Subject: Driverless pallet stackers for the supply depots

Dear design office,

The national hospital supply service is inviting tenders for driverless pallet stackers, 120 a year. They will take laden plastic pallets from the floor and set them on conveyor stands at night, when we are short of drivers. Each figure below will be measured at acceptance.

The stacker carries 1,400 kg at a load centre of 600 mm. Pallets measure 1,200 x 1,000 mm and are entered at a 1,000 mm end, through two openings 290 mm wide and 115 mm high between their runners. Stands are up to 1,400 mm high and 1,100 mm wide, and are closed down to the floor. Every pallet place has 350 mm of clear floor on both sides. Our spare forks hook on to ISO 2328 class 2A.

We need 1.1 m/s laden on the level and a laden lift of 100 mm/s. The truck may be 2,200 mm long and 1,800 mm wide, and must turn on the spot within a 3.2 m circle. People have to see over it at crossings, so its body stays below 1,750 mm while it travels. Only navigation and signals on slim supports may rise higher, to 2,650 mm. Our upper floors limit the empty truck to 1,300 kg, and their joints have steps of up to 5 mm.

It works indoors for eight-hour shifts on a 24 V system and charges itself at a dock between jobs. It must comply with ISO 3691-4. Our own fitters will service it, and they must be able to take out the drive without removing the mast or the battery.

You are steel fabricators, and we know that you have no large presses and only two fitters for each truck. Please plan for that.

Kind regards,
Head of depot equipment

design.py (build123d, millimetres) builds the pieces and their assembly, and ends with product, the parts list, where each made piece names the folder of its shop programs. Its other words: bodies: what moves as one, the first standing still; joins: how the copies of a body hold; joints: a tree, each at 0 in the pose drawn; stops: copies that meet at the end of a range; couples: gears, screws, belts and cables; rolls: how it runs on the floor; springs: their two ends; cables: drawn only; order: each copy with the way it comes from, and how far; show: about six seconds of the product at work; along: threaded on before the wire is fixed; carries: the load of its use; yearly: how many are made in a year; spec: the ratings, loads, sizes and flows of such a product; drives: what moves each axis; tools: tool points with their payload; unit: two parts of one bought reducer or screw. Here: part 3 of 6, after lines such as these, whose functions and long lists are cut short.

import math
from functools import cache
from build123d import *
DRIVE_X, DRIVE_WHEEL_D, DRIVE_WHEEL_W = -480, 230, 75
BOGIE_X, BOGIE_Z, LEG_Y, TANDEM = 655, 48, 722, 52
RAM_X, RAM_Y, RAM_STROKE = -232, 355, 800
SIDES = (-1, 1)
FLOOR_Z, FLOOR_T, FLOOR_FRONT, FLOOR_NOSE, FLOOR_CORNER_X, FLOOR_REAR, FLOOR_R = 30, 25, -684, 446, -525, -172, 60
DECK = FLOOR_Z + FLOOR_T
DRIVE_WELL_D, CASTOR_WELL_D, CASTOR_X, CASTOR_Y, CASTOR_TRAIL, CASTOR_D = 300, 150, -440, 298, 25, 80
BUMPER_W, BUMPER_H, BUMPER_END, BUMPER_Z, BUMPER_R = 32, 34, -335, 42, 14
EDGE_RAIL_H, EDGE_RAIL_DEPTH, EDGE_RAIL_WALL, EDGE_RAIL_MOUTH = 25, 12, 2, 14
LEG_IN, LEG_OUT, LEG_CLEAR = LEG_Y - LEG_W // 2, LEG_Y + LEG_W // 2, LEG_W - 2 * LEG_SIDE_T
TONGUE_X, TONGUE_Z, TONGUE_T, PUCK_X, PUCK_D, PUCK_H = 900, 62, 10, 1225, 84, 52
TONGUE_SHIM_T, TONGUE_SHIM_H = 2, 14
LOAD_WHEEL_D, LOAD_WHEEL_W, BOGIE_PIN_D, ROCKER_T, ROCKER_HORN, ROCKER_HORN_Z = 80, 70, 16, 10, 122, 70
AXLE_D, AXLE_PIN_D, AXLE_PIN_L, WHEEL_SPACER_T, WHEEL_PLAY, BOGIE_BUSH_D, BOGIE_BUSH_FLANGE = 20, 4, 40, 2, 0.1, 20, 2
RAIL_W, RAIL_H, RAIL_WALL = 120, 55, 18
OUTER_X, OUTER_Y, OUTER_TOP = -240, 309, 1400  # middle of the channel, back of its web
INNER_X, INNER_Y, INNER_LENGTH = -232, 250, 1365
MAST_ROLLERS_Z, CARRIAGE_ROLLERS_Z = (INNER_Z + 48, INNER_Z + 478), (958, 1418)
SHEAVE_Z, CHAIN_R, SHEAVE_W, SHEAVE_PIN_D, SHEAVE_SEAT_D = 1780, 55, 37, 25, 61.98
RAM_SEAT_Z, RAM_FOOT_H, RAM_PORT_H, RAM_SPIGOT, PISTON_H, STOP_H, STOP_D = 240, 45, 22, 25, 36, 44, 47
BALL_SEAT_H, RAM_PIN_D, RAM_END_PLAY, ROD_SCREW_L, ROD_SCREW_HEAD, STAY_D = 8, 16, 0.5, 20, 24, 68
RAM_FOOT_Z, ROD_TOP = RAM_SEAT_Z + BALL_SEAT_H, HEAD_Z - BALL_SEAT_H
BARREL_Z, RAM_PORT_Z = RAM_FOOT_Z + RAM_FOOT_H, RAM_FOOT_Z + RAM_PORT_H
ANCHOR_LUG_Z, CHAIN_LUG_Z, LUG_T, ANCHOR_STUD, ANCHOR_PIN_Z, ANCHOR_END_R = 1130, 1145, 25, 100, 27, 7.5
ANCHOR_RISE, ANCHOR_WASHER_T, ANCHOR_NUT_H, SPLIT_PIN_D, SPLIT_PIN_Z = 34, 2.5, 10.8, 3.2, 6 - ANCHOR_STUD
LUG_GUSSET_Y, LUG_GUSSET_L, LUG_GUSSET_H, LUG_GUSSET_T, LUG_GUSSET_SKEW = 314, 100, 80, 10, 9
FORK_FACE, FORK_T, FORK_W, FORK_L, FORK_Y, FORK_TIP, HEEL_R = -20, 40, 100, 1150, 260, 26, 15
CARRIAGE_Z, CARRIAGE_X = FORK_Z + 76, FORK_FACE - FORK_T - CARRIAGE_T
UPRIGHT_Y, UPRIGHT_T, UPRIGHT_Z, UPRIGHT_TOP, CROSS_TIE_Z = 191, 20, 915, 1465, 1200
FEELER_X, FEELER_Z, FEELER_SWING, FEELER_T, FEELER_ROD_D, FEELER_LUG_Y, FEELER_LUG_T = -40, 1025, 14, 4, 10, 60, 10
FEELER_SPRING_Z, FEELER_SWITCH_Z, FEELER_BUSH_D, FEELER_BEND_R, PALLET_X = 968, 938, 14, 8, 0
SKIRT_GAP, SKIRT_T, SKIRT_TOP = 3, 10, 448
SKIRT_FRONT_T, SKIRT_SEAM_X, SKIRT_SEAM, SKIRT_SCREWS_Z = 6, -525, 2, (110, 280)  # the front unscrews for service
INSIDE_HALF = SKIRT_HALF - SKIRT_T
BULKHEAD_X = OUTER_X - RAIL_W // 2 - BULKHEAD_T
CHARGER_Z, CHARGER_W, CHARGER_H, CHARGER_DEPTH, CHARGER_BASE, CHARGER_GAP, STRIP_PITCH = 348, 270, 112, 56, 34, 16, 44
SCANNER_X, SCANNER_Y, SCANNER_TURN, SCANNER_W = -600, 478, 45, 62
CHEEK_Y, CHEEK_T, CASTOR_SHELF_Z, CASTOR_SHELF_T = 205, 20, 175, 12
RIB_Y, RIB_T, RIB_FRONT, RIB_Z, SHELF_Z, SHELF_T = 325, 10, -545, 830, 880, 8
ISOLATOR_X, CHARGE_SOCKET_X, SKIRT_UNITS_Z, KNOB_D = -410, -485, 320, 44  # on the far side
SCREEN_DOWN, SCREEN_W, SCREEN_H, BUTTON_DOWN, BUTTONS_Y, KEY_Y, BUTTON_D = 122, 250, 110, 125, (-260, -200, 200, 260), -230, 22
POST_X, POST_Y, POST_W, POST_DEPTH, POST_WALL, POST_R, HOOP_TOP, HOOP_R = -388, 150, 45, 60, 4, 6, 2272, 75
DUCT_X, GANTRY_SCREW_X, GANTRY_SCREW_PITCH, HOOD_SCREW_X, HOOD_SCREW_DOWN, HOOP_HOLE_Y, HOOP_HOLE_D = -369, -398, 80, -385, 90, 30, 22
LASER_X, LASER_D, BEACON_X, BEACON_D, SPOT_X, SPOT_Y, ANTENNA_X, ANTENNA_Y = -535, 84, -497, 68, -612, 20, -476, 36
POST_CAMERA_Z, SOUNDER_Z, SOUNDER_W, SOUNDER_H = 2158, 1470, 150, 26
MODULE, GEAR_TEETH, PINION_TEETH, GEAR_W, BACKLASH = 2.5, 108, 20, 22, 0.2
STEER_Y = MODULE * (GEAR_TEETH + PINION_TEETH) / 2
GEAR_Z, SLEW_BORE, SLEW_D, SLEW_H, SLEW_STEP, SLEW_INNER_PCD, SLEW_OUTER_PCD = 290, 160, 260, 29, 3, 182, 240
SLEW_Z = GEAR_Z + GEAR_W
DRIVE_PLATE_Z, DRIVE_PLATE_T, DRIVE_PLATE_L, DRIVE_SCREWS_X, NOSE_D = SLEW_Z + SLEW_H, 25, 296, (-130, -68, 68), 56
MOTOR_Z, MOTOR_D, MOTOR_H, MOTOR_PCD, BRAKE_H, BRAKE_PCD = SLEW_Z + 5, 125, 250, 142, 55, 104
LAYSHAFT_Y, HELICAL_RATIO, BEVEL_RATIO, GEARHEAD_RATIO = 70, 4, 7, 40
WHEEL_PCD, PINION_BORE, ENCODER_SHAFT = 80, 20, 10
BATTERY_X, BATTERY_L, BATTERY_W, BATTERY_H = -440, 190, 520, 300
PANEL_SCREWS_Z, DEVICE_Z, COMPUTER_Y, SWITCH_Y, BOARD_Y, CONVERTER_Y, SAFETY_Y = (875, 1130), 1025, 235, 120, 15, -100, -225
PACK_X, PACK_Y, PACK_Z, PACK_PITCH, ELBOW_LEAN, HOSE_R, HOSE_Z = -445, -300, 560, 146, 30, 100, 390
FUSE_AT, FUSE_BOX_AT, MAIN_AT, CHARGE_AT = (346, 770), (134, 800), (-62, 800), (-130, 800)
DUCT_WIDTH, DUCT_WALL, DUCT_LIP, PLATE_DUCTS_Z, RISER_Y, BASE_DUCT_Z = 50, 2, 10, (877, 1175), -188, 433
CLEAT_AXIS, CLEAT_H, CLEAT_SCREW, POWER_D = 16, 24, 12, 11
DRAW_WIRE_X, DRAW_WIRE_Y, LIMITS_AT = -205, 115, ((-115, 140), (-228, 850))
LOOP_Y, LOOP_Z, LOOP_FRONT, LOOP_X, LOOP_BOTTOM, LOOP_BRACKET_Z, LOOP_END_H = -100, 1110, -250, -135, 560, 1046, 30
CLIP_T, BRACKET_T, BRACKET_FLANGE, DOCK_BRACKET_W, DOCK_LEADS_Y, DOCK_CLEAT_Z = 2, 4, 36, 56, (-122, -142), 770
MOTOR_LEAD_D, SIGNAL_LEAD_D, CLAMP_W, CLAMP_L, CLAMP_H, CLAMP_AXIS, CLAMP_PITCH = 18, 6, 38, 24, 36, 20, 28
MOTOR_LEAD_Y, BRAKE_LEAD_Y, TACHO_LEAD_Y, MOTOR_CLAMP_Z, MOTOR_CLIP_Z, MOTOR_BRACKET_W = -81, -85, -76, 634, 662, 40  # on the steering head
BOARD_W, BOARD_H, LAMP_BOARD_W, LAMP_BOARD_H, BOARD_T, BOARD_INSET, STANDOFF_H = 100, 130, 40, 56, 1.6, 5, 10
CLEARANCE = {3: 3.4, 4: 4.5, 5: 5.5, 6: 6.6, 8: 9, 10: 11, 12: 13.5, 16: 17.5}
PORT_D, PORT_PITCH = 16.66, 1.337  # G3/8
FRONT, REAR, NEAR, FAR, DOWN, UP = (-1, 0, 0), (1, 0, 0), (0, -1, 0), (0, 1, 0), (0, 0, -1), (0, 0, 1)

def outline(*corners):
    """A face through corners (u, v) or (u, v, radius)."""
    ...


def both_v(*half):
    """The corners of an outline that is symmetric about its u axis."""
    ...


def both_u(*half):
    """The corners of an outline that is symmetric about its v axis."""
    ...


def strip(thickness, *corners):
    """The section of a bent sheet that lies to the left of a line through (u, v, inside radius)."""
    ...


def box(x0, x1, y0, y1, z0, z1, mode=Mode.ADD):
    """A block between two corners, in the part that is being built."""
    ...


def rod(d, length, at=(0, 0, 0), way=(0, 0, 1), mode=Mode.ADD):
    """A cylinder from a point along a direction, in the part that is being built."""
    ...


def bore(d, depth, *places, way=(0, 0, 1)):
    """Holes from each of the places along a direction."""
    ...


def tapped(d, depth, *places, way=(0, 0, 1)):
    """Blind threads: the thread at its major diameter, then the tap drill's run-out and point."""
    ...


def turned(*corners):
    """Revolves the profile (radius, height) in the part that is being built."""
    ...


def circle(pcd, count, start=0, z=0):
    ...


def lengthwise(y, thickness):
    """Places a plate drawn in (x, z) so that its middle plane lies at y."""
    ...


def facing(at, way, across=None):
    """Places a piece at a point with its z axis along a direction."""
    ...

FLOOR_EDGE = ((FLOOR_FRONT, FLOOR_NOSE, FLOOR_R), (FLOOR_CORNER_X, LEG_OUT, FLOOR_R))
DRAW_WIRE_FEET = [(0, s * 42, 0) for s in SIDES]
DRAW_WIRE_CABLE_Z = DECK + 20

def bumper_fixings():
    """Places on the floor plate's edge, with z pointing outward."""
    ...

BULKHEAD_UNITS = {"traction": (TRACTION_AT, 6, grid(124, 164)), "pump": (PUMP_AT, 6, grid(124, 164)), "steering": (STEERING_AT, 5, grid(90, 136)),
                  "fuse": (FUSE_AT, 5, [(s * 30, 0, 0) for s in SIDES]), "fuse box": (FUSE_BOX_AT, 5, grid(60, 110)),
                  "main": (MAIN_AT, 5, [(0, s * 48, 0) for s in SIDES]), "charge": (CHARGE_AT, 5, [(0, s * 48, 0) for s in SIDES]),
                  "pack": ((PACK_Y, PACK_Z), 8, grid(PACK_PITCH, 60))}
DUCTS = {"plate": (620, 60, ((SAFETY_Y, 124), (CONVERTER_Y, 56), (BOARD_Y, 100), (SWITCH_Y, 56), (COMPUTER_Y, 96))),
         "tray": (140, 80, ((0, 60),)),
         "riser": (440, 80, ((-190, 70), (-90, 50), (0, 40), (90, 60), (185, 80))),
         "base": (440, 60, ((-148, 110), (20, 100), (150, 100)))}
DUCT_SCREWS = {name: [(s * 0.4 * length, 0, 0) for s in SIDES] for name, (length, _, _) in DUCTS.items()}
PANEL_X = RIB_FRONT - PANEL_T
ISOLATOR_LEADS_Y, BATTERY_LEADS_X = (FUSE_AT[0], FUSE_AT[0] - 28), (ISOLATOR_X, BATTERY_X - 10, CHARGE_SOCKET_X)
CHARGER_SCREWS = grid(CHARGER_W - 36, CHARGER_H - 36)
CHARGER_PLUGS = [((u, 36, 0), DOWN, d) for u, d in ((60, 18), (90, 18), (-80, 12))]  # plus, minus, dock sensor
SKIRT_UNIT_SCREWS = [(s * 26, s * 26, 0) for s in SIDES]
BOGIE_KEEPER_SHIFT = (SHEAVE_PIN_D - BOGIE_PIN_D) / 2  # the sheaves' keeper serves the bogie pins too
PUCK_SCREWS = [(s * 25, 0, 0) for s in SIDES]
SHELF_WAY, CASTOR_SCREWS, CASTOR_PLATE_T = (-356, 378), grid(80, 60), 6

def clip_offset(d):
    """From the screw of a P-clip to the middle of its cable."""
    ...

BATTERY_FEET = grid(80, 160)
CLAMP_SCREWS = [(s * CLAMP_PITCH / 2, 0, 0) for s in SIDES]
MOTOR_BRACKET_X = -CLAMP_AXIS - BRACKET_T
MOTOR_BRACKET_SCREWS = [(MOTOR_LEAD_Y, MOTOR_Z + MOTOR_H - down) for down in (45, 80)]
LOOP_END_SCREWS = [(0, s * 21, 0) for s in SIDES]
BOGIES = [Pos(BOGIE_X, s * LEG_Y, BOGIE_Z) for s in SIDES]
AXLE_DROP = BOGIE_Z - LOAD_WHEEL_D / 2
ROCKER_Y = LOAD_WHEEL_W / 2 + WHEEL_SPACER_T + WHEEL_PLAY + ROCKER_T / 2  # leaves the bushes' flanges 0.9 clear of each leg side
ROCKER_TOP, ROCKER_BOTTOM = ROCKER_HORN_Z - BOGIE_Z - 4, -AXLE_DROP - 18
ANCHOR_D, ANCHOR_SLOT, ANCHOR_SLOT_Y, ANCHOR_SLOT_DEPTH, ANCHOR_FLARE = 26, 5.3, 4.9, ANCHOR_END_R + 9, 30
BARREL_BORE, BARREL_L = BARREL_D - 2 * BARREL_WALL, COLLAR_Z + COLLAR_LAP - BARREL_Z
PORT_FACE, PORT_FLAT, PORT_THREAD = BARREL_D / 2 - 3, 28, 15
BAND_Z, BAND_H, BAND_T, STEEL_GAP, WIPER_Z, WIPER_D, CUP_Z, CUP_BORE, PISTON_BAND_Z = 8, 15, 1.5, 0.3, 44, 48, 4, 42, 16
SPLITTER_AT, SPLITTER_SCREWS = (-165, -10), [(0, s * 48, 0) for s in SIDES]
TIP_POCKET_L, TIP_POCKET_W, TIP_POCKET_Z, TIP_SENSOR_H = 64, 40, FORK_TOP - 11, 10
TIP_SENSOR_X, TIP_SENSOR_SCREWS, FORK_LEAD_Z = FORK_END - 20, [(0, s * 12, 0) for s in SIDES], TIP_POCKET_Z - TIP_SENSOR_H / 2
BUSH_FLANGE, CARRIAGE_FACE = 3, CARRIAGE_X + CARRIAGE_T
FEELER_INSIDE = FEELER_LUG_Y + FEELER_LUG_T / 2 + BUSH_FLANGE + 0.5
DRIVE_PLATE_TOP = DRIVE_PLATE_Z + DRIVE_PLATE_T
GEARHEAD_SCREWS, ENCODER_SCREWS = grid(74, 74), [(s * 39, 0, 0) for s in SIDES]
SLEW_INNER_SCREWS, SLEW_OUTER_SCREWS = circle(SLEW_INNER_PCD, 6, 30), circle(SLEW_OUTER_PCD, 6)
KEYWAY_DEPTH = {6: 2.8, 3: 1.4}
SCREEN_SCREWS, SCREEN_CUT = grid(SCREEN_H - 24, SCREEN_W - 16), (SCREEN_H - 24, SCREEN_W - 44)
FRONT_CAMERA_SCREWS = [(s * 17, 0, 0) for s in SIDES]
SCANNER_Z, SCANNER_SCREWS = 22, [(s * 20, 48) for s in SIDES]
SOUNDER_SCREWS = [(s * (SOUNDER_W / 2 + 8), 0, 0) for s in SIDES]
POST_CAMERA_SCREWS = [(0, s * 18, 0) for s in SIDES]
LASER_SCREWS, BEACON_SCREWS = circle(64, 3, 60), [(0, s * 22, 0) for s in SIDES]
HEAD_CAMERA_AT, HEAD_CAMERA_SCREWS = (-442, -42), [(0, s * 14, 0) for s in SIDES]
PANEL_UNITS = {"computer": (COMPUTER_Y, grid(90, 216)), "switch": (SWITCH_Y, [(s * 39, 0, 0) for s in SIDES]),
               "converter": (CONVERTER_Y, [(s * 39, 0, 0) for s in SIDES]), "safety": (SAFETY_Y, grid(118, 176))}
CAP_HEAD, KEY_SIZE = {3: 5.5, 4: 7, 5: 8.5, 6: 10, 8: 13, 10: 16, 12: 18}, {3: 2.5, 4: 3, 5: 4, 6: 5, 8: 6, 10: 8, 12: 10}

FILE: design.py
BUTTON_HEAD = {4: (7.6, 2.2, 2.5), 5: (9.5, 2.75, 3), 6: (10.5, 3.3, 4), 8: (14, 4.4, 5)}
PLUG_L = 14


def hexagon(across, z, height, mode=Mode.ADD):
    return add(Solid.extrude(outline(*[p[:2] for p in circle(across / math.cos(math.pi / 6), 6)]).moved(Pos(0, 0, z)), (0, 0, height)), mode=mode)


def slab(length, width, radius, z0, z1, at=(0, 0), mode=Mode.ADD):
    """A block with rounded upright edges, in the part that is being built."""
    plan = outline(*[(at[0] + u * length / 2, at[1] + v * width / 2, radius) for u, v in ((1, 1), (-1, 1), (-1, -1), (1, -1))])
    return add(Solid.extrude(plan.moved(Pos(0, 0, z0)), (0, 0, z1 - z0)), mode=mode)


def plugs(ports):
    """Keyed plugs in their sockets: (place, direction, diameter)."""
    for at, way, d in ports:
        rod(d, PLUG_L + 2, Vector(at) - Vector(way) * 2, way)


@cache
def make_cap_screw(d, length):
    head = CAP_HEAD[d] / 2
    with BuildPart() as part:
        turned((0, -length), (d / 2 - 0.4, -length), (d / 2, 0.4 - length), (d / 2, 0), (head, 0), (head, 0.9 * d), (head - 0.1 * d, d), (0, d))
        hexagon(KEY_SIZE[d], 0.45 * d, d, Mode.SUBTRACT)
    return part.part


@cache
def make_button_screw(d, length):
    head, high, key = BUTTON_HEAD[d]
    with BuildPart() as part:
        turned((0, -length), (d / 2 - 0.4, -length), (d / 2, 0.4 - length), (d / 2, 0), (head / 2, 0), (head / 2, 0.15 * high), (0.43 * head, 0.5 * high), (0.62 * key, high), (0, high))
        hexagon(key, 0.4 * high, high, Mode.SUBTRACT)
    return part.part


@cache
def make_nut(d, across, height):
    with BuildPart() as part:
        hexagon(across, 0, height)
        bore(d, height, (0, 0, 0))
    return part.part


@cache
def make_ring(inside, outside, height):
    """A washer, a seal or a ring of a bearing."""
    with BuildPart() as part:
        rod(outside, height)
        bore(inside, height, (0, 0, 0))
    return part.part


def make_inner_ring(inside, outside, width):
    return make_ring(inside, inside + 0.32 * (outside - inside), width)


def make_outer_ring(inside, outside, width):
    return make_ring(inside + 0.32 * (outside - inside) + 0.6, outside, width)


@cache
def make_shoulder_screw():
    """ISO 7379; its shoulder seats on the rod's end and leaves the head 0.5 clear."""
    r, head, end = RAM_PIN_D / 2, ROD_SCREW_HEAD / 2, -ROD_SCREW_L - 18
    with BuildPart() as part:
        turned((0, end), (5, end), (6, end + 1), (6, -ROD_SCREW_L), (r, -ROD_SCREW_L), (r, 0), (head, 0), (head, 10), (head - 1, 11), (0, 11))
        hexagon(8, 5, 6, Mode.SUBTRACT)
    return part.part


def spherical_pair(inside, low, high, mode):
    """One of a spherical washer and its seat, which rock on a radius of 22."""
    with BuildPart() as part:
        add(Pos(0, 0, low) * make_ring(inside, 30, high - low))
        with Locations((0, 0, BALL_SEAT_H + 15)):
            Sphere(22, mode=mode)
    return part.part


@cache
def make_spherical_seat():
    return spherical_pair(19, 0, 6, Mode.SUBTRACT)


@cache
def make_spherical_washer():
    return spherical_pair(17, 1, BALL_SEAT_H, Mode.INTERSECT)


@cache
def make_clevis_pin():
    with BuildPart() as part:
        turned((0, -2), (5, -2), (5, 0), (2.98, 0), (2.98, ANCHOR_D + 0.3), (2.5, ANCHOR_D + 0.3), (2.5, ANCHOR_D + 1.1), (2.98, ANCHOR_D + 1.1), (2.98, ANCHOR_D + 2.5), (2.5, ANCHOR_D + 3), (0, ANCHOR_D + 3))
    return part.part


@cache
def make_key(width, length):
    with BuildPart() as part:
        box(-width / 2, width / 2, -width / 2, width / 2, 0, length)
    return part.part


@cache
def make_e_clip(groove, outside, thickness, mouth):
    with BuildPart() as part:
        add(make_ring(groove, outside, thickness))
        box(0, outside, -mouth / 2, mouth / 2, 0, thickness, Mode.SUBTRACT)
    return part.part


@cache
def make_dowel(d, length):
    with BuildPart() as part:
        turned((0, 0), (0.4 * d, 0), (d / 2, 0.1 * d), (d / 2, length - 0.1 * d), (0.4 * d, length), (0, length))
    return part.part


@cache
def make_spring_pin():
    with BuildPart() as part:
        add(make_ring(0.6 * AXLE_PIN_D, AXLE_PIN_D, AXLE_PIN_L))
        box(0, AXLE_PIN_D, -0.2, 0.2, 0, AXLE_PIN_L, Mode.SUBTRACT)
    return part.part


@cache
def make_split_pin():
    """ISO 1234, with its legs spread; z = 0 is the middle of the stud."""
    with BuildPart() as part:
        rod(SPLIT_PIN_D - 0.3, 15, (0, 0, -7.5))
        rod(5.8, 2.4, (0, -1.2, -9.4), FAR)
        bore(2.9, 2.4, (0, -1.2, -9.4), way=FAR)
        extrude(Plane.XZ * outline(*both_u((1.2, 6.6), (8.6, 9.2), (8.1, 10.5), (0.2, 7.8))), 1.2, both=True)
    return part.part


@cache
def make_insert():
    with BuildPart() as part:
        turned((2, -6), (2.5, -6), (2.5, 0), (2, 0))
    return part.part


@cache
def make_pillar():
    with BuildPart() as part:
        hexagon(5.5, 0, STANDOFF_H)
        rod(3, 4, way=DOWN)
        bore(3, 7, (0, 0, STANDOFF_H), way=DOWN)
    return part.part


@cache
def make_guide_band(inside):
    with BuildPart() as part:
        add(make_ring(inside, inside + 2 * BAND_T, BAND_H - 0.2))
        box(0, inside, -1.5, 1.5, 0, BAND_H, Mode.SUBTRACT)
    return part.part


@cache
def make_u_cup():
    inside, outside = CUP_BORE / 2, BARREL_BORE / 2
    with BuildPart() as part:
        turned((inside + 0.1, 6.5), (inside - 0.3, 0.5), (inside + 1.2, 0.5), (inside + 2, 4), (outside - 1.2, 0.5), (outside + 0.3, 0.5), (outside - 0.3, 6.5))
    return part.part


@cache
def make_p_clip(d):
    """Its screw stands at the origin; the cable runs along y beside it."""
    middle = (clip_offset(d), -5, d / 2 + 1)
    with BuildPart() as part:
        box(-5, clip_offset(d), -5, 5, 0, CLIP_T)
        rod(d + 2, 10, middle, FAR)
        bore(d, 10, middle, way=FAR)
        bore(CLEARANCE[4], CLIP_T, (0, 0, 0))
    return part.part


@cache
def make_cleat():
    """Its screw stands at the origin; the lead runs along y beside it."""
    with BuildPart() as part:
        slab(CLEAT_SCREW + 14, 12, 2, 0, CLEAT_H, (CLEAT_SCREW / 2 + 2, 0))
        bore(POWER_D, 12, (CLEAT_SCREW, -6, CLEAT_AXIS), way=FAR)
        bore(CLEARANCE[4], CLEAT_H, (0, 0, 0))
    return part.part


@cache
def make_lead_clamp():
    """The lead runs along y, between its two screws."""
    with BuildPart() as part:
        slab(CLAMP_W, CLAMP_L, 2, 0, CLAMP_H)
        bore(MOTOR_LEAD_D, CLAMP_L, (0, -CLAMP_L / 2, CLAMP_AXIS), way=FAR)
        bore(CLEARANCE[4], CLAMP_H, *CLAMP_SCREWS)
    return part.part


@cache
def make_duct(name):
    """Runs along x; its lips keep the leads in, and its fingers are broken out where they leave."""
    (length, depth, gaps), half = DUCTS[name], DUCT_WIDTH / 2
    with BuildPart() as part:
        extrude(Plane.YZ * strip(DUCT_WALL, *both_u((DUCT_LIP - half, depth), (-half, depth), (-half, 0))), length / 2, both=True)
        for middle, width in gaps:
            box(middle - width / 2, middle + width / 2, -half, half, DUCT_WALL, depth, Mode.SUBTRACT)
        bore(CLEARANCE[4], DUCT_WALL, *DUCT_SCREWS[name])
    return part.part


@cache
def make_loop_end():
    with BuildPart() as part:
        slab(24, 56, 3, 0, 4)
        slab(24, 30, 2, 0, LOOP_END_H)
        bore(14, LOOP_END_H, (0, 0, 0))
        bore(CLEARANCE[4], 4, *LOOP_END_SCREWS)
    return part.part


@cache
def make_snap_bush():
    r = HOOP_HOLE_D / 2 - 0.1
    with BuildPart() as part:
        turned((r - 1.4, 1.5), (r + 2, 1.5), (r + 2, 0), (r, 0), (r, -POST_WALL - 0.2), (r + 0.5, -POST_WALL - 0.2), (r - 0.4, -POST_WALL - 3), (r - 1.4, -POST_WALL - 3))
    return part.part


@cache
def make_bush(inside, outside, flange, flange_t, length):
    """z = 0 is the underside of its flange."""
    b, r = inside / 2 + 0.03, outside / 2 + 0.01
    with BuildPart() as part:
        turned((b, -flange_t), (flange / 2, -flange_t), (flange / 2, 0), (r, 0), (r, length - 0.5), (outside / 2 - 0.5, length), (b, length))
    return part.part


@cache
def make_cable_gland():
    with BuildPart() as part:
        rod(16, 9, way=DOWN)
        hexagon(19, 0, 4)
        turned((0, 4), (8.5, 4), (8.5, 14), (6, 18), (0, 18))
        bore(9, 27, (0, 0, -9))
    return part.part


# Wheels
@cache
def make_load_wheel_hub():
    w = LOAD_WHEEL_W / 2
    with BuildPart() as part:
        turned(*both_v((20, w - 14), (23.49, w - 14), (23.49, w), (30, w)))
    return part.part


@cache
def make_tyre(inside, outside, width):
    with BuildPart() as part:
        turned(*both_v((inside / 2, width / 2), (outside / 2, width / 2, 4)))
    return part.part


WHEEL_SCREWS = circle(WHEEL_PCD, 5, 90)


@cache
def make_drive_wheel_hub():
    """Its z is the truck's -y."""
    w = DRIVE_WHEEL_W / 2
    with BuildPart() as part:
        turned((25, -10), (78, -10, 5), (80, -w), (90, -w), (90, w), (80, w), (78, 5, 5), (25, 5))
        bore(CLEARANCE[12], 15, *[(u, v, -10) for u, v, _ in WHEEL_SCREWS])
    return part.part


@cache
def make_castor_head():
    plate = CASTOR_SHELF_Z - CASTOR_PLATE_T
    with BuildPart() as part:
        turned((0, 130), (10, 130), (10, 102.2), (32, 102.2), (32, 116), (24, 120), (24, plate), (0, plate))
        slab(104, 84, 10, plate, CASTOR_SHELF_Z)
        bore(CLEARANCE[10], CASTOR_PLATE_T, *[(u, v, plate) for u, v, _ in CASTOR_SCREWS])
    return part.part

@cache
def make_castor_fork():
    with BuildPart() as part:
        extrude(Plane.XZ * outline((-26, 102), (-22, 80), (CASTOR_TRAIL - 12, 26, 8), (CASTOR_TRAIL + 18, 26, 10), (30, 102)), 21.5, both=True)
        box(-40, 60, -18, 18, 0, 92, Mode.SUBTRACT)
        rod(62, 8, (0, 0, 94))
        rod(19.9, 27.8, (0, 0, 102))
        rod(11.9, 43, (CASTOR_TRAIL, -21.5, CASTOR_D / 2), FAR)
    return part.part


# Drive unit; all of it is drawn about the steering axis
AXLE_Z, BOX_Z, FLANGE_Z, ROTOR_FLAT = DRIVE_WHEEL_D / 2, 236, 272, 8
MOTOR_SCREWS, BRAKE_SCREWS, TACHO_SCREWS = circle(MOTOR_PCD, 4, 45), circle(BRAKE_PCD, 3, 60), [(0, s * 36, 0) for s in SIDES]
MOTOR_TOP = MOTOR_Z + MOTOR_H
BRAKE_TOP = MOTOR_TOP + BRAKE_H


@cache
def make_gearbox_case():
    with BuildPart() as part:
        rod(204, GEAR_Z - FLANGE_Z, (0, 0, FLANGE_Z))
        turned((0, GEAR_Z), (SLEW_BORE / 2 - 0.1, GEAR_Z), (SLEW_BORE / 2 - 0.1, MOTOR_Z - 1), (SLEW_BORE / 2 - 1, MOTOR_Z), (0, MOTOR_Z))
        rod(130, FLANGE_Z - BOX_Z, (0, 0, BOX_Z))
        rod(126, FLANGE_Z - BOX_Z + 2, (0, LAYSHAFT_Y, BOX_Z))
        extrude(Plane.XZ.offset(-44) * outline((-72, AXLE_Z), (72, AXLE_Z), (46, BOX_Z), (-46, BOX_Z)), -60)
        rod(160, 61, (0, 43.5, AXLE_Z), FAR)
        rod(84, 70, (0, 43.5, AXLE_Z), FAR)
        bore(115, 26, (0, LAYSHAFT_Y, BOX_Z + 6))
        bore(40.1, MOTOR_Z - BOX_Z, (0, 0, BOX_Z + 6))
        bore(25.1, 70, (0, LAYSHAFT_Y, AXLE_Z + 60))
        bore(146, 48, (0, 50, AXLE_Z), way=FAR)
        bore(40.1, 66, (0, 43, AXLE_Z), way=FAR)
        bore(70, 4, (0, 0, MOTOR_Z), way=DOWN)
        bore(10, GEAR_Z - FLANGE_Z, *[(u, v, GEAR_Z) for u, v, _ in SLEW_INNER_SCREWS], way=DOWN)
        tapped(6, 14, *[(u, v, MOTOR_Z) for u, v, _ in MOTOR_SCREWS], way=DOWN)
    return part.part


@cache
def make_gearbox_input():
    """Hollow shaft and helical pinion."""
    with BuildPart() as part:
        turned((0, BOX_Z + 6.2), (13.5, BOX_Z + 6.2), (13.5, FLANGE_Z - 2), (20, FLANGE_Z - 2), (20, MOTOR_Z - 7), (9.5, MOTOR_Z - 7), (9.5, FLANGE_Z + 6), (0, FLANGE_Z + 6))
        box(ROTOR_FLAT, 10, -6, 6, FLANGE_Z + 6, MOTOR_Z - 7)
    return part.part


@cache
def make_gearbox_layshaft():
    """Helical wheel and bevel pinion."""
    with BuildPart() as part:
        turned((0, AXLE_Z + 50), (7.5, AXLE_Z + 50), (10, AXLE_Z + 70), (10, AXLE_Z + 74), (12.5, AXLE_Z + 74), (12.5, BOX_Z + 6.2), (20, BOX_Z + 6.2), (20, BOX_Z + 10), (55.5, BOX_Z + 10), (55.5, BOX_Z + 30), (0, BOX_Z + 30))
    return part.part


@cache
def make_gearbox_output():
    """Wheel flange, shaft and crown wheel, along the truck's -y."""
    with BuildPart() as part:
        turned((0, 4), (24, 4), (24.98, 3), (24.98, -10), (55, -10), (55, -30), (28, -34), (28, -43.3), (20, -43.3), (20, -84), (50, -84), (50, -LAYSHAFT_Y - 8.5), (70, -LAYSHAFT_Y - 11), (70, -94), (26, -94), (26, -97.8),
               (20, -97.8), (20, -108), (0, -108))
        bore(12, 20, *[(u, v, -10) for u, v, _ in WHEEL_SCREWS], way=DOWN)
    return part.part


@cache
def make_slewing_inner():
    with BuildPart() as part:
        turned((SLEW_BORE / 2, 0), (104, 0), (104, 11), (109, 16), (104, 21), (104, SLEW_H), (SLEW_BORE / 2, SLEW_H))
        bore(CLEARANCE[10], SLEW_H, *SLEW_INNER_SCREWS)
        bore(17.5, 11, *[(u, v, SLEW_H) for u, v, _ in SLEW_INNER_SCREWS], way=DOWN)
    return part.part


@cache
def make_slewing_outer():
    top = SLEW_H + SLEW_STEP
    with BuildPart() as part:
        turned((104.1, SLEW_STEP), (SLEW_D / 2, SLEW_STEP), (SLEW_D / 2, top - 0.8), (SLEW_D / 2 - 0.8, top), (104.1, top), (104.1, 21.05), (109.15, 16), (104.1, 10.95))
        bore(10, SLEW_H, *[(u, v, top) for u, v, _ in SLEW_OUTER_SCREWS], way=DOWN)
    return part.part


MOTOR_PORT = ((0, MOTOR_LEAD_Y, MOTOR_H - 30), UP, 26)
TERMINAL_BOX_HOLES = [(-CLAMP_AXIS, y, z - MOTOR_Z) for y, z in MOTOR_BRACKET_SCREWS]


@cache
def make_motor_housing():
    r = MOTOR_D / 2
    with BuildPart() as part:
        turned((9.55, -3), (34.97, -3), (34.97, 0), (78, 0), (78, 12), (r, 12), (r, MOTOR_H - 2), (r - 2, MOTOR_H), (9.55, MOTOR_H), (9.55, MOTOR_H - 22), (r - 6, MOTOR_H - 22), (r - 6, 22), (9.55, 22))
        slab(2 * CLAMP_AXIS, 40, 3, MOTOR_H - 95, MOTOR_H - 30, (0, -r - 14))
        tapped(5, 10, *TERMINAL_BOX_HOLES, way=REAR)
        plugs([MOTOR_PORT])
        bore(CLEARANCE[6], 12, *MOTOR_SCREWS)
        tapped(6, 12, *[(u, v, MOTOR_H) for u, v, _ in BRAKE_SCREWS], way=DOWN)
    return part.part


@cache
def make_motor_stator():
    with BuildPart() as part:
        turned((40, 26), (53, 26, 5), (53, 45), (MOTOR_D / 2 - 6, 45), (MOTOR_D / 2 - 6, MOTOR_H - 45), (53, MOTOR_H - 45), (53, MOTOR_H - 26, 5), (40, MOTOR_H - 26), (40, MOTOR_H - 45), (35.5, MOTOR_H - 45), (35.5, 45), (40, 45))
    return part.part


@cache
def make_motor_rotor():
    low, high = FLANGE_Z + 6 - MOTOR_Z, MOTOR_H + BRAKE_H + 25
    with BuildPart() as part:
        turned((0, low), (8.5, low), (9.5, low + 1), (9.5, 22.2), (14, 22.2), (14, 45), (35, 45), (35, MOTOR_H - 45), (14, MOTOR_H - 45), (14, MOTOR_H - 22.2), (9.5, MOTOR_H - 22.2), (9.5, MOTOR_H + 20),
               (6, MOTOR_H + 20), (6, high), (0, high))
        box(ROTOR_FLAT, 10, -6, 6, low, -6, Mode.SUBTRACT)
        box(ROTOR_FLAT, 10, -6, 6, MOTOR_H, MOTOR_H + 20, Mode.SUBTRACT)
    return part.part


SIGNAL_LEADS_X, TACHO_WAY = MOTOR_BRACKET_X - SIGNAL_LEAD_D / 2 - 1, Vector(NEAR).rotate(Axis.Z, -30)
BRAKE_PORT, TACHO_PORT = ((SIGNAL_LEADS_X - 1, -50, 36), NEAR, 9), (TACHO_WAY * 29 + (0, 0, 12), TACHO_WAY, 12)


@cache
def make_brake():
    with BuildPart() as part:
        turned((43, 0), (60, 0), (60, 14), (58, 14), (58, 18), (60, 18), (60, BRAKE_H), (12, BRAKE_H), (12, 12), (43, 12))
        box(-70, -57, -10, 10, 18, 40)
        rod(8, 70, (-65, 0, 40))  # hand release
        plugs([BRAKE_PORT])
        bore(CLEARANCE[6], BRAKE_H, *BRAKE_SCREWS)
        tapped(4, 10, *[(u, v, BRAKE_H) for u, v, _ in TACHO_SCREWS], way=DOWN)
    return part.part


@cache
def make_brake_disc():
    with BuildPart() as part:
        add(make_ring(19, 84, 11.6))
        box(ROTOR_FLAT, 10, -6, 6, 0, 11.6)
    return part.part


@cache
def make_motor_encoder():
    with BuildPart() as part:
        rod(58, 36)
        slab(14, 84, 6, 0, 2)
        plugs([TACHO_PORT])
        bore(12.1, 28, (0, 0, 0))
        bore(CLEARANCE[4], 2, *TACHO_SCREWS)
    return part.part


NOSE_L = DRIVE_PLATE_TOP - SLEW_Z - 2
SERVO_PORTS = [((0, 30, 195), FAR, 16), ((0, 30, 220), FAR, 12)]
ANGLE_PORTS = [((s * 13, 0, 62), UP, 12) for s in SIDES]


@cache
def make_steering_gearmotor():
    with BuildPart() as part:
        rod(NOSE_D - 0.04, NOSE_L, way=DOWN)
        slab(90, 90, 8, 0, 10)
        rod(80, 85, (0, 0, 10))
        slab(64, 64, 6, 95, 112)
        slab(60, 60, 9, 112, 232)
        plugs(SERVO_PORTS)
        bore(26.1, NOSE_L + 30, (0, 0, -NOSE_L))
        bore(CLEARANCE[6], 10, *GEARHEAD_SCREWS)
    return part.part


@cache
def make_keyed_shaft(d, key, thread):
    """z = 0 is the pinion's lower face."""
    with BuildPart() as part:
        turned((0, 0.5), (d / 2 - 0.6, 0.5), (d / 2 - 0.01, 1.1), (d / 2 - 0.01, GEAR_W), (d / 2 + 3, GEAR_W), (d / 2 + 3, GEAR_W + NOSE_L + 31.8), (0, GEAR_W + NOSE_L + 31.8))
        box(key_middle(d, key) - key / 2, d, -key / 2, key / 2, 3, GEAR_W - 1, Mode.SUBTRACT)
        tapped(thread, 2.5 * thread, (0, 0, 0.5))
    return part.part


def key_middle(d, key):
    return d / 2 + KEYWAY_DEPTH[key] - 0.2 - key / 2


@cache
def make_steering_encoder():
    with BuildPart() as part:
        rod(NOSE_D - 0.04, NOSE_L, way=DOWN)
        slab(96, NOSE_D + 10, 24, 0, 6)
        rod(58, 62)
        plugs(ANGLE_PORTS)
        bore(16.1, NOSE_L + 30, (0, 0, -NOSE_L))
        bore(CLEARANCE[6], 6, *ENCODER_SCREWS)
    return part.part


# Hydraulics
PACK_BACK = BULKHEAD_X - PACK_X
PACK_OUTLETS = [((PACK_BACK - 30, y, -28), DOWN, 20) for y in (-5, 28)]
VALVE_PORT, PRESSURE_PORT, PUMP_PORTS = ((-100, 0, 18), UP, 12), ((PACK_BACK - 40, 30, 78), UP, 12), [((s * 17, 68, 185), FAR, 18) for s in (1, -1)]


@cache
def make_pack_block():
    """Gear pump, check and relief valves, a proportional lowering valve with flow regulator and hand knob, and a pressure sensor."""
    with BuildPart() as part:
        box(-62, PACK_BACK - 6, -58, 58, -28, 28)
        box(PACK_BACK - 6, PACK_BACK, -85, 85, -42, 42)
        rod(36, 58, (-62, 0, 0), FRONT)
        rod(16, 14, (-120, 0, 0), FRONT)
        rod(20, 26, (-62, 38, 0), FRONT)
        rod(22, 50, PRESSURE_PORT[0], DOWN)
        plugs([*PACK_OUTLETS, VALVE_PORT, PRESSURE_PORT])
        bore(CLEARANCE[8], 6, *[(PACK_BACK, u, v) for u, v, _ in BULKHEAD_UNITS["pack"][2]], way=FRONT)
    return part.part


@cache
def make_pack_motor():
    with BuildPart() as part:
        turned((0, 28), (63.5, 28), (63.5, 210), (60, 210), (60, 235, 8), (0, 235))
        slab(60, 24, 4, 170, 200, (0, 56))
        plugs(PUMP_PORTS)
    return part.part


@cache
def make_pack_tank():
    """Holds 6 l under its air space; the rams take 3.1, which leaves 85 mm of oil over the floor."""
    with BuildPart() as part:
        slab(226, 150, 20, -258, -42, (-47, 0))
        rod(104, 14, (0, 0, -42))
        rod(28, 26, (-125, -45, -42))  # filler with breather
    return part.part


ELBOW_L = 87


@cache
def make_burst_valve():
    """z = 0 is the ram's port; the swivel elbow points along +y."""
    with BuildPart() as part:
        rod(PORT_D, 12, way=DOWN)
        rod(22, ELBOW_L - 14)
        hexagon(24, ELBOW_L - 26, 14)
        box(-10.5, 10.5, -10.5, 10.5, ELBOW_L - 12, ELBOW_L + 11)
        rod(19, 30, (0, 0, ELBOW_L), FAR)
        bore(8, ELBOW_L + 18, (0, 0, -12))
        bore(7, 30, (0, 0, ELBOW_L), way=FAR)
    return part.part


# Supply and controls; z = 0 is the face that each is screwed to
# Plus, minus and charge plugs face the window in the far rib; then the protection board's CAN
BATTERY_PORTS = [((x - BATTERY_X, BATTERY_W / 2, 220), FAR, 18) for x in BATTERY_LEADS_X] + [((-30, 130, BATTERY_H), UP, 12)]


@cache
def make_battery():
    with BuildPart() as part:
        slab(BATTERY_L, BATTERY_W, 6, 0, BATTERY_H - 45)
        slab(BATTERY_L + 4, BATTERY_W + 4, 8, BATTERY_H - 45, BATTERY_H)
        for s in SIDES:
            box(-40, 40, s * 225 - 4, s * 225 + 4, BATTERY_H, BATTERY_H + 36)
        bore(22, BATTERY_W, (0, -BATTERY_W / 2, BATTERY_H + 18), way=FAR)
        plugs(BATTERY_PORTS)
        tapped(8, 15, *BATTERY_FEET)
    return part.part


def row(height, depth, d, *xs):
    """Sockets along the top (height > 0) or the bottom of a case."""
    return [((x, height, depth), (0, math.copysign(1, height), 0), d) for x in xs]


def column(width, depth, d, *heights):
    """Sockets down one flank of a case."""
    return [((width, height, depth), (math.copysign(1, width), 0, 0), d) for height in heights]


def ahead(depth, d, *places):
    """Sockets on the front of a case."""
    return [((u, v, depth), UP, d) for u, v in places]


def case(width, height, depth, holes, thread, ports, fins=0):
    """A case on a foot plate."""
    foot = [2 * max(abs(h[k]) for h in holes) + 3 * thread for k in (0, 1)]
    with BuildPart() as part:
        slab(max(foot[0], width), foot[1], 3, 0, 4)
        slab(width, height, 4, 0, depth - 8 * bool(fins))
        for k in range(fins):
            x = (k / (fins - 1) - 0.5) * (width - 14)
            box(x - 2, x + 2, 5 - height / 2, height / 2 - 5, depth - 8, depth)
        plugs(ports)
        bore(CLEARANCE[thread], 4, *holes)
    return part.part


SAFETY_COLUMNS = (-45, -27, -9, 9, 27, 45)
PORTS = {"traction": row(70, 16, 18, -7, 17) + row(70, 16, 12, 39) + ahead(60, 26, (-35, -55)) + ahead(60, 12, (-51, -34)) + row(-70, 22, 12, -24, -8, 8, 24),
         "pump": row(70, 33, 18, -32, -11) + row(70, 33, 12, -50) + ahead(52, 18, (46, 50), (46, 20)) + row(-70, 22, 12, -24, 0, 24),
         "steering": row(58, 16, 14, -30) + ahead(42, 14, (-34, 26), (-34, 0)) + row(-58, 22, 12, -16, 16) + row(58, 16, 12, 10) + row(-58, 22, 12, 0),
         "fuse": row(42, 16, 18, 0) + row(-42, 16, 18, 0),
         "fuse box": column(-110, 16, 18, -25) + column(-110, 52, 18, 15) + row(-45, 53, 18, 77, 56) + row(-45, 16, 18, -98, -74) + row(-45, 33, 18, 77, 98) + row(-45, 13, 18, 98, 77)
         + row(-45, 16, 14, 14) + row(-45, 16, 12, -52) + row(-45, 33, 12, 54) + row(-45, 16, 12, 54) + column(110, 50, 12, 30, 10),
         "main": row(-40, 53, 18, -16, 16) + ahead(70, 9, (-12, 35)),
         "charge": row(-40, 13, 18, -16, 16) + ahead(70, 18, *[(CHARGE_AT[0] - y, 20) for y in DOCK_LEADS_Y]) + ahead(70, 9, (12, -10)),
         "computer": row(98, 22, 12, -32, -16, 0, 16, 32) + row(98, 42, 12, 30) + row(-98, 30, 12, -28, 12, 30),
         "switch": row(78, 22, 12, -18, 0, 18) + row(78, 44, 12, -18, 0, 18) + row(-78, 22, 12, -18, 18),
         "converter": row(-78, 24, 12, -18, 0, 18) + row(78, 24, 12, -18, 18),
         "safety": [port for depth in (14, 33, 52) for port in row(-78, depth, 12, *SAFETY_COLUMNS)] + row(78, 33, 12, *SAFETY_COLUMNS[:5]) + column(62, 33, 12, -55, -35)}
CASES = {"traction": (124, 140, 68, 7), "pump": (124, 140, 60, 7), "steering": (100, 116, 50, 6), "fuse": (42, 84, 44, 0), "fuse box": (220, 90, 64, 0), "main": (56, 80, 70, 0),
         "charge": (56, 80, 70, 0), "computer": (116, 196, 64, 10), "switch": (60, 156, 62, 0), "converter": (64, 156, 46, 5), "safety": (124, 156, 66, 0)}


@cache
def make_unit(name):
    width, height, depth, fins = CASES[name]
    thread, holes = BULKHEAD_UNITS[name][1:] if name in BULKHEAD_UNITS else (4, PANEL_UNITS[name][1])
    return case(width, height, depth, holes, thread, PORTS[name], fins)


ISOLATOR_PORTS = row(35, INSIDE_HALF - ISOLATOR_LEADS_Y[0], 18, 0) + row(35, INSIDE_HALF - ISOLATOR_LEADS_Y[1], 18, 0)


def skirt_unit(depth, ports, nose):
    """Screwed to the inside of the skirt; its round nose stands out through it."""
    with BuildPart() as part:
        slab(70, 70, 5, 0, depth)
        turned((0, 0), (0, -nose), (KNOB_D / 2, -nose, 3), (KNOB_D / 2, 0))
        plugs(ports)
        tapped(5, 12, *SKIRT_UNIT_SCREWS)
    return part.part


@cache
def make_isolator():
    with BuildPart() as part:
        add(skirt_unit(102, ISOLATOR_PORTS, SKIRT_T + 10))
        slab(12, KNOB_D - 4, 5, -SKIRT_T - 34, -SKIRT_T)  # grip
    return part.part


@cache
def make_charge_socket():
    return skirt_unit(76, ISOLATOR_PORTS[:1], SKIRT_T + 18)


PENDANT_PORT = ((0, 0, -SKIRT_FRONT_T), DOWN, 12)


@cache
def make_pendant_socket():
    with BuildPart() as part:
        rod(16, SKIRT_FRONT_T, way=DOWN)
        hexagon(19, 0, 3)
        turned((0, 3), (8, 3), (8, 14, 2), (0, 14))
        plugs([PENDANT_PORT])
    return part.part


@cache
def make_charging_base():
    """Holds the brushes' springs and the coded sensor that finds the dock; z = 0 lies on the skirt."""
    with BuildPart() as part:
        slab(CHARGER_W, CHARGER_H, 6, 0, CHARGER_BASE)
        bore(CLEARANCE[8], CHARGER_BASE, *CHARGER_SCREWS)
        bore(15, CHARGER_BASE, *[(u, v, 20) for u, v, _ in CHARGER_SCREWS])
        plugs(CHARGER_PLUGS)
    return part.part


@cache
def make_charging_block():
    """The brush plate on that base."""
    with BuildPart() as part:
        slab(CHARGER_W, CHARGER_H, 6, CHARGER_BASE, CHARGER_DEPTH)
        chamfer(part.edges().group_by(Axis.Z)[-1], 4)
        bore(15, CHARGER_DEPTH, *CHARGER_SCREWS)
        for s in SIDES:
            box(-90, 90, s * STRIP_PITCH / 2 - 7, s * STRIP_PITCH / 2 + 7, CHARGER_DEPTH - 5, CHARGER_DEPTH, Mode.SUBTRACT)
    return part.part


@cache
def make_charging_strip():
    with BuildPart() as part:
        box(-90, 90, -7, 7, 0, 4)
    return part.part


# Sensors, lamps and buttons
EDGE_PATH = both_v((BUMPER_END, LEG_OUT), *[corner[:2] for corner in FLOOR_EDGE[::-1]])


def round_the_floor_plate(section):
    """Sweeps a section (outward, up) along the floor plate's edge, in the part that is being built."""
    with BuildLine(mode=Mode.PRIVATE) as path:
        FilletPolyline(*EDGE_PATH, radius=FLOOR_R)
    return sweep(Plane((*EDGE_PATH[0], 0), x_dir=FAR, z_dir=REAR) * section, path.wire())


def edge_rail_section():
    half, mouth = EDGE_RAIL_H / 2, EDGE_RAIL_MOUTH / 2
    return strip(EDGE_RAIL_WALL, *both_v((EDGE_RAIL_DEPTH, mouth), (EDGE_RAIL_DEPTH, half), (0, half)))


@cache
def make_edge_rail():
    """The safety edge's C-rail; it is screwed on before the rubber goes in"""
    with BuildPart() as part:
        round_the_floor_plate(edge_rail_section())
        for plane in bumper_fixings():
            bore(CLEARANCE[6], EDGE_RAIL_WALL, plane.origin - Vector(0, 0, BUMPER_Z), way=plane.z_dir)
    return part.part


@cache
def make_bumper():
    """One unbroken rubber profile round its switching chamber; its barbed foot clips into the rail."""
    neck, barb, rail = EDGE_RAIL_MOUTH / 2 - 0.2, EDGE_RAIL_DEPTH - EDGE_RAIL_WALL, EDGE_RAIL_H / 2 + 0.2
    with BuildPart() as part:
        round_the_floor_plate(outline(*both_v((barb - 4, neck - 1), (barb, neck + 1), (barb, neck), (EDGE_RAIL_DEPTH, neck), (EDGE_RAIL_DEPTH, rail), (0, rail), (0, BUMPER_H / 2), (BUMPER_W, BUMPER_H / 2, BUMPER_R))))
    return part.part


@cache
def make_scanner_body():
    half = SCANNER_W / 2
    with BuildPart() as part:
        slab(SCANNER_W, SCANNER_W, 9, SCANNER_Z, SCANNER_Z + 48)
        tapped(4, 8, *[(half, y, z) for y, z in SCANNER_SCREWS], way=FRONT)
        plugs([((0, s * half, SCANNER_Z + 18), (0, s, 0), 12) for s in SIDES])
    return part.part


@cache
def make_scanner_hood():
    with BuildPart() as part:
        turned((0, 0), (27, 0), (24, 32, 4), (0, 32))
    return part.part


PUCK_PORT = ((-PUCK_D / 2, 0, 7), FRONT, 9)


@cache
def make_puck():
    r = PUCK_D / 2
    with BuildPart() as part:
        turned((0, 0), (r, 0), (r, 16), (r - 5, 18), (r - 2, PUCK_H - 14), (r, PUCK_H - 14), (r, PUCK_H, 5), (0, PUCK_H))
        plugs([PUCK_PORT])
        tapped(5, 10, *PUCK_SCREWS)
    return part.part


@cache
def make_laser_body():
    r = LASER_D / 2
    with BuildPart() as part:
        turned((0, 0), (r, 0), (r, 24, 3), (0, 24))
        rod(14, 14, way=DOWN)
        tapped(5, 10, *LASER_SCREWS)
    return part.part


@cache
def make_laser_window():
    r = LASER_D / 2
    with BuildPart() as part:
        turned((0, 24), (r - 6, 24), (r - 2, 78), (0, 78))
    return part.part


@cache
def make_laser_cap():
    r = LASER_D / 2
    with BuildPart() as part:
        turned((0, 78), (r, 78), (r, 104, 8), (0, 104))
    return part.part


@cache
def make_beacon_base():
    with BuildPart() as part:
        turned((0, 0), (BEACON_D / 2, 0), (BEACON_D / 2 - 2, 26), (0, 26))
        rod(10, 10, way=DOWN)
        tapped(4, 8, *BEACON_SCREWS)
    return part.part


@cache
def make_beacon_dome():
    with BuildPart() as part:
        turned((0, 26), (BEACON_D / 2 - 2, 26), (BEACON_D / 2 - 4, 86, 16), (0, 86))
    return part.part


SPOT_AIM = Vector(-math.cos(math.radians(30)), 0, -math.sin(math.radians(30)))


@cache
def make_spot_lamp():
    """Throws its spot on the floor ahead."""
    with BuildPart() as part:
        slab(30, 30, 6, 0, 14)
        box(-9, 9, -12, 12, 14, 50)
        with Locations(facing((0, 0, 66), SPOT_AIM)):
            turned((0, -26), (20, -26, 5), (29, -5), (29, 18), (25, 18), (24, 15), (0, 15))
        tapped(6, 10, (0, 0, 0))
    return part.part


@cache
def make_antenna():
    with BuildPart() as part:
        turned((0, -14), (5, -14), (5, 0), (8, 0), (8, 10), (6, 12), (4.5, 122, 3), (0, 122))
    return part.part


def camera(length, width, height, screws, lens_at, lens_way, plug):
    with BuildPart() as part:
        slab(length, width, 5, 0, height)
        bore(14, 2, lens_at, way=-Vector(lens_way))
        rod(plug, 10, way=DOWN)
        tapped(4, 8, *screws)
    return part.part


@cache
def make_front_camera():
    return camera(48, 38, 24, FRONT_CAMERA_SCREWS, (0, 0, 24), UP, 12)


@cache
def make_head_camera():
    return camera(40, 42, 32, HEAD_CAMERA_SCREWS, (0, 0, 32), UP, 10)


@cache
def make_post_camera():
    """Looks down at the load; its arm is cut short so that the rising mast passes 9 mm clear"""
    with BuildPart() as part:
        slab(30, 50, 4, 0, 4)
        extrude(Plane.YZ * outline((-10, 4), (10, 4), (10, 28), (13, 54, 3), (0, 54, 3), (-14, 30, 3)), 17, both=True)
        bore(CLEARANCE[4], 4, *POST_CAMERA_SCREWS)
        for u, v, _ in POST_CAMERA_SCREWS:
            bore(10, 60, (u, v, 4))
    return part.part


@cache
def make_sounder():
    with BuildPart() as part:
        slab(SOUNDER_W + 28, SOUNDER_H + 6, 5, 0, 3)
        slab(SOUNDER_W - 2, SOUNDER_H - 2, 3, -16, 0)
        for v in (-7, 0, 7):
            box(-62, 62, v - 1.5, v + 1.5, 1.5, 3, Mode.SUBTRACT)
        bore(CLEARANCE[4], 3, *SOUNDER_SCREWS)
    return part.part


SCREEN_PORT = ((0, 60, -30), DOWN, 12)


@cache
def make_screen_bezel():
    with BuildPart() as part:
        slab(SCREEN_H, SCREEN_W, 10, 0, 13)
        chamfer(part.edges().group_by(Axis.Z)[-1], 4)
        slab(SCREEN_CUT[0] - 22, SCREEN_CUT[1] - 4, 5, -30, 0)
        box(-40, 40, -92, 92, 11, 13, Mode.SUBTRACT)
        plugs([SCREEN_PORT])
        tapped(4, 8, *SCREEN_SCREWS)
    return part.part


@cache
def make_screen_glass():
    with BuildPart() as part:
        box(-40, 40, -92, 92, 11, 12.5)
    return part.part


BUTTON_BACK = 38


def panel_switch(*head):
    with BuildPart() as part:
        turned((0, -BUTTON_BACK), (9, -BUTTON_BACK), (9, -16), (BUTTON_D / 2, -16), (BUTTON_D / 2, 0), (14.5, 0), *head)
    return part.part


@cache
def make_push_button():
    return panel_switch((14.5, 6), (12, 8), (10.5, 8), (10.5, 11, 2), (0, 11))


@cache
def make_key_switch():
    with BuildPart() as part:
        add(panel_switch((14.5, 8), (10, 13), (0, 13)))
        extrude(Plane.XZ * outline((-4, 13), (4, 13), (4, 20), (11, 24, 3), (11, 42, 6), (-11, 42, 6), (-11, 24, 3), (-4, 20)), 1.2, both=True)
    return part.part


@cache
def make_stop_button():
    return panel_switch((14.5, 12), (10, 14), (10, 18), (22, 20), (22, 33, 8), (0, 35))


@cache
def make_pilot_lamp():
    with BuildPart() as part:
        turned((0, -16), (5.5, -16), (6.4, -4.2), (6.4, -3.7), (5.9, -3.7), (5.9, 0), (8, 0), (8, 3, 2), (0, 3))
    return part.part


@cache
def make_reflector():
    with BuildPart() as part:
        slab(78, 22, 6, 0, 4)
        chamfer(part.edges().group_by(Axis.Z)[-1], 1.5)
    return part.part


PROXIMITY_L = 45


@cache
def make_proximity_switch():
    """z = 0 is its sensing face."""
    with BuildPart() as part:
        rod(12, PROXIMITY_L)
        rod(9, PLUG_L, (0, 0, PROXIMITY_L))
    return part.part


TIP_SENSOR_PORT = ((-12, 0, TIP_SENSOR_H / 2), FRONT, 8)


@cache
def make_tip_sensor():
    """Looks out ahead of the fork."""
    with BuildPart() as part:
        slab(24, TIP_POCKET_W - 6, 2, 0, TIP_SENSOR_H)
        plugs([TIP_SENSOR_PORT])
        bore(CLEARANCE[4], TIP_SENSOR_H, *TIP_SENSOR_SCREWS)
    return part.part


DRAW_WIRE_PORT = ((-35, 0, DRAW_WIRE_CABLE_Z - DECK), FRONT, 10)


@cache
def make_draw_wire():
    with BuildPart() as part:
        slab(40, 100, 5, 0, 4)
        slab(70, 64, 8, 0, 72)
        rod(14, 16, (25, 0, 72))
        plugs([DRAW_WIRE_PORT])
        bore(CLEARANCE[6], 4, *DRAW_WIRE_FEET)
    return part.part


@cache
def make_wire_eye():
    with BuildPart() as part:
        rod(6, 9, way=DOWN)
        rod(12, 4)
        with Locations(Pos(0, 0, 11) * Rot(90, 0, 0)):
            Torus(7, 2)
    return part.part


SPLITTER_PORTS = [((u, v, 22), UP, 12) for u, v in ((0, -28), (0, -9), (0, 9), (0, 28))]


@cache
def make_splitter():
    with BuildPart() as part:
        slab(30, 108, 4, 0, 4)
        slab(30, 78, 4, 0, 22)
        plugs(SPLITTER_PORTS)
        bore(CLEARANCE[4], 4, *SPLITTER_SCREWS)
    return part.part


PALLET_L, PALLET_W, PALLET_H, PALLET_DECK = 1200, 1000, 160, 45


@cache
def make_pallet():
    """Three runners under an open deck; z = 0 is the deck's underside."""
    with BuildPart() as part:
        slab(PALLET_L, PALLET_W, 30, PALLET_DECK - PALLET_H, PALLET_DECK, (PALLET_L / 2, 0))
        for s in SIDES:
            box(0, PALLET_L, s * 220 - 145, s * 220 + 145, -PALLET_H, 0, Mode.SUBTRACT)
            add(Solid.extrude(Plane.XZ.offset(PALLET_W / 2) * outline(*[(PALLET_L / 2 + s * 295 + u, v, 18) for u, v in ((-145, -85), (145, -85), (145, 10), (-145, 10))]), (0, PALLET_W, 0)), mode=Mode.SUBTRACT)
        with BuildSketch():
            with Locations(*[(PALLET_L / 2, s * 220) for s in SIDES]):
                with GridLocations(190, 140, 6, 2):
                    RectangleRounded(160, 116, 12)
        extrude(amount=PALLET_DECK, mode=Mode.SUBTRACT)
    return part.part


# Places
def flat_pair(x, y, z, thickness):
    """Places a flat plate on the near side, turned over, and on the far side."""
    return [Pos(x, -y, z + thickness) * Rot(180, 0, 0), Pos(x, y, z)]


def on_wall(x, y, z):
    """Places a unit on a wall that looks toward the front."""
    return facing((x, y, z), FRONT, NEAR)


def over(places, holes, z=0):
    """Screws that go down through holes, their heads at height z."""
    return [place * Pos(u, v, z) for place in (places if isinstance(places, list) else [places]) for u, v, _ in holes]


def under(places, holes, z=0):
    """Screws that go up through holes, their heads at height z."""
    return [place * Rot(180, 0, 0) for place in over(places, holes, z)]


def flank(x, y, z):
    """A place on each side, with z pointing outward."""
    return [facing((x, s * y, z), (0, s, 0), (-s, 0, 0)) for s in SIDES]


def lifted(places, *heights):
    return [place * Pos(0, 0, z) for place in places for z in heights]


MIDDLE = [(0, 0, 0)]
LOAD_WHEELS = [bogie * Pos(s * TANDEM, 0, -AXLE_DROP) * Rot(90, 0, 0) for bogie in BOGIES for s in SIDES]
WHEEL_BEARINGS = lifted(LOAD_WHEELS, -LOAD_WHEEL_W / 2, LOAD_WHEEL_W / 2 - 14)
WHEEL_SPACERS = lifted(LOAD_WHEELS, -LOAD_WHEEL_W / 2 - WHEEL_SPACER_T, LOAD_WHEEL_W / 2)
BOGIE_BUSHES = [bogie * facing((0, s * (ROCKER_Y + ROCKER_T / 2), 0), (0, -s, 0)) for bogie in BOGIES for s in SIDES]
AXLE_PINS = [bogie * Pos(k * TANDEM, s * ROCKER_Y, ROCKER_BOTTOM + 2) for bogie in BOGIES for k in SIDES for s in SIDES]
BOGIE_PINS = [facing((BOGIE_X, s * LEG_IN, BOGIE_Z), (0, -s, 0), (-s, 0, 0)) for s in SIDES]
BOGIE_KEEPERS = [place * Pos(0, BOGIE_KEEPER_SHIFT, 0) for place in BOGIE_PINS]
TONGUE_SHIMS = [Pos(0, s * LEG_Y, TONGUE_Z + TONGUE_T / 2) * lengthwise(k * (LEG_CLEAR - TONGUE_SHIM_T) / 2, TONGUE_SHIM_T) for s in SIDES for k in SIDES]
CASTORS = [Pos(CASTOR_X, s * CASTOR_Y, 0) for s in SIDES]
CASTOR_WHEELS = [place * Pos(CASTOR_TRAIL, 0, CASTOR_D / 2) * Rot(90, 0, 0) for place in CASTORS]
PUCKS = [Pos(PUCK_X, s * LEG_Y, TONGUE_Z + TONGUE_T) for s in SIDES]
STUBS = [place for x, y, heights in ((OUTER_X, INNER_Y, MAST_ROLLERS_Z), (INNER_X, UPRIGHT_Y, CARRIAGE_ROLLERS_Z)) for z in heights for place in flank(x, y, z)]
RAMS = [Pos(RAM_X, s * RAM_Y, 0) for s in SIDES]
SPHERICAL_PAIRS = [place for z in (RAM_SEAT_Z, ROD_TOP) for place in lifted(RAMS, z)]
ELBOWS = [on_wall(RAM_X - PORT_FACE, s * RAM_Y, RAM_PORT_Z) * Rot(0, 0, -s * ELBOW_LEAN) for s in SIDES]
SHEAVES = flank(RAM_X, RAM_Y, SHEAVE_Z)
SHEAVE_BEARINGS = lifted(SHEAVES, -SHEAVE_W / 2, 1.5)
CHAIN_LUGS = [Pos(RAM_X + way * CHAIN_R, s * RAM_Y, z) for way, z in ((-1, ANCHOR_LUG_Z), (1, CHAIN_LUG_Z)) for s in SIDES]
ANCHORS = lifted(CHAIN_LUGS, LUG_T + ANCHOR_RISE)
SPLIT_PINS = [place * facing((0, 0, SPLIT_PIN_Z), FAR, REAR) for place in ANCHORS]
LUG_GUSSETS = [Pos(CARRIAGE_X, s * LUG_GUSSET_Y, z) * Rot(0, 0, -s * LUG_GUSSET_SKEW) * facing((0, -s * LUG_GUSSET_T / 2, 0), (0, up, 0), FRONT)
               for s in SIDES for up, z in ((1, CHAIN_LUG_Z + LUG_T), (-1, CHAIN_LUG_Z))]
CHAIN_PINS = [place * Pos(0, ANCHOR_D / 2, ANCHOR_PIN_Z) * Rot(90, 0, 0) for place in ANCHORS]

FORKS = [Pos(0, s * FORK_Y, 0) for s in SIDES]
TIP_SENSORS = [place * Pos(TIP_SENSOR_X, 0, TIP_POCKET_Z) * Rot(180, 0, 0) for place in FORKS]
SENSING_GAP = 2  # set by the switch's thread
FEELER_HINGE = facing((FEELER_X, 0, FEELER_Z), NEAR, FRONT)
FEELER_SWITCH = facing((FEELER_X, FEELER_INSIDE - SENSING_GAP, FEELER_SWITCH_Z), NEAR)
SPRING_PEGS = [facing((CARRIAGE_FACE, 0, FEELER_SPRING_Z), REAR), facing((PALLET_X - FEELER_T, 0, FEELER_SPRING_Z), FRONT)]
LOOP_ENDS = [Pos(x, LOOP_Y, z) * Rot(180, 0, 0) for x, z in ((LOOP_FRONT, LOOP_BRACKET_Z), (LOOP_X, CROSS_TIE_Z))]
LIMIT_SWITCHES = [on_wall(INNER_X - RAIL_W / 2 - SENSING_GAP, y, z) for y, z in LIMITS_AT]
SPLITTER = Pos(*SPLITTER_AT, CROSS_TIE_Z + RIB_T)
DRIVE, AXLE = Pos(DRIVE_X, 0, 0), facing((DRIVE_X, 0, AXLE_Z), NEAR, REAR)
MOTOR, BRAKE, TACHO = (DRIVE * Pos(0, 0, z) for z in (MOTOR_Z, MOTOR_TOP, BRAKE_TOP))
SERVO, ANGLE_ENCODER = (DRIVE * Pos(0, s * STEER_Y, DRIVE_PLATE_TOP) for s in (1, -1))
PINION, ANGLE_PINION = (DRIVE * Pos(0, s * STEER_Y, GEAR_Z) * Rot(0, 0, 180 / PINION_TEETH) for s in (1, -1))
PACK, BATTERY = Pos(PACK_X, PACK_Y, PACK_Z), Pos(BATTERY_X, 0, SHELF_Z)
UNITS = {name: on_wall(BULKHEAD_X, *at) for name, (at, _, _) in BULKHEAD_UNITS.items()} | {name: on_wall(PANEL_X, y, DEVICE_Z) for name, (y, _) in PANEL_UNITS.items()}
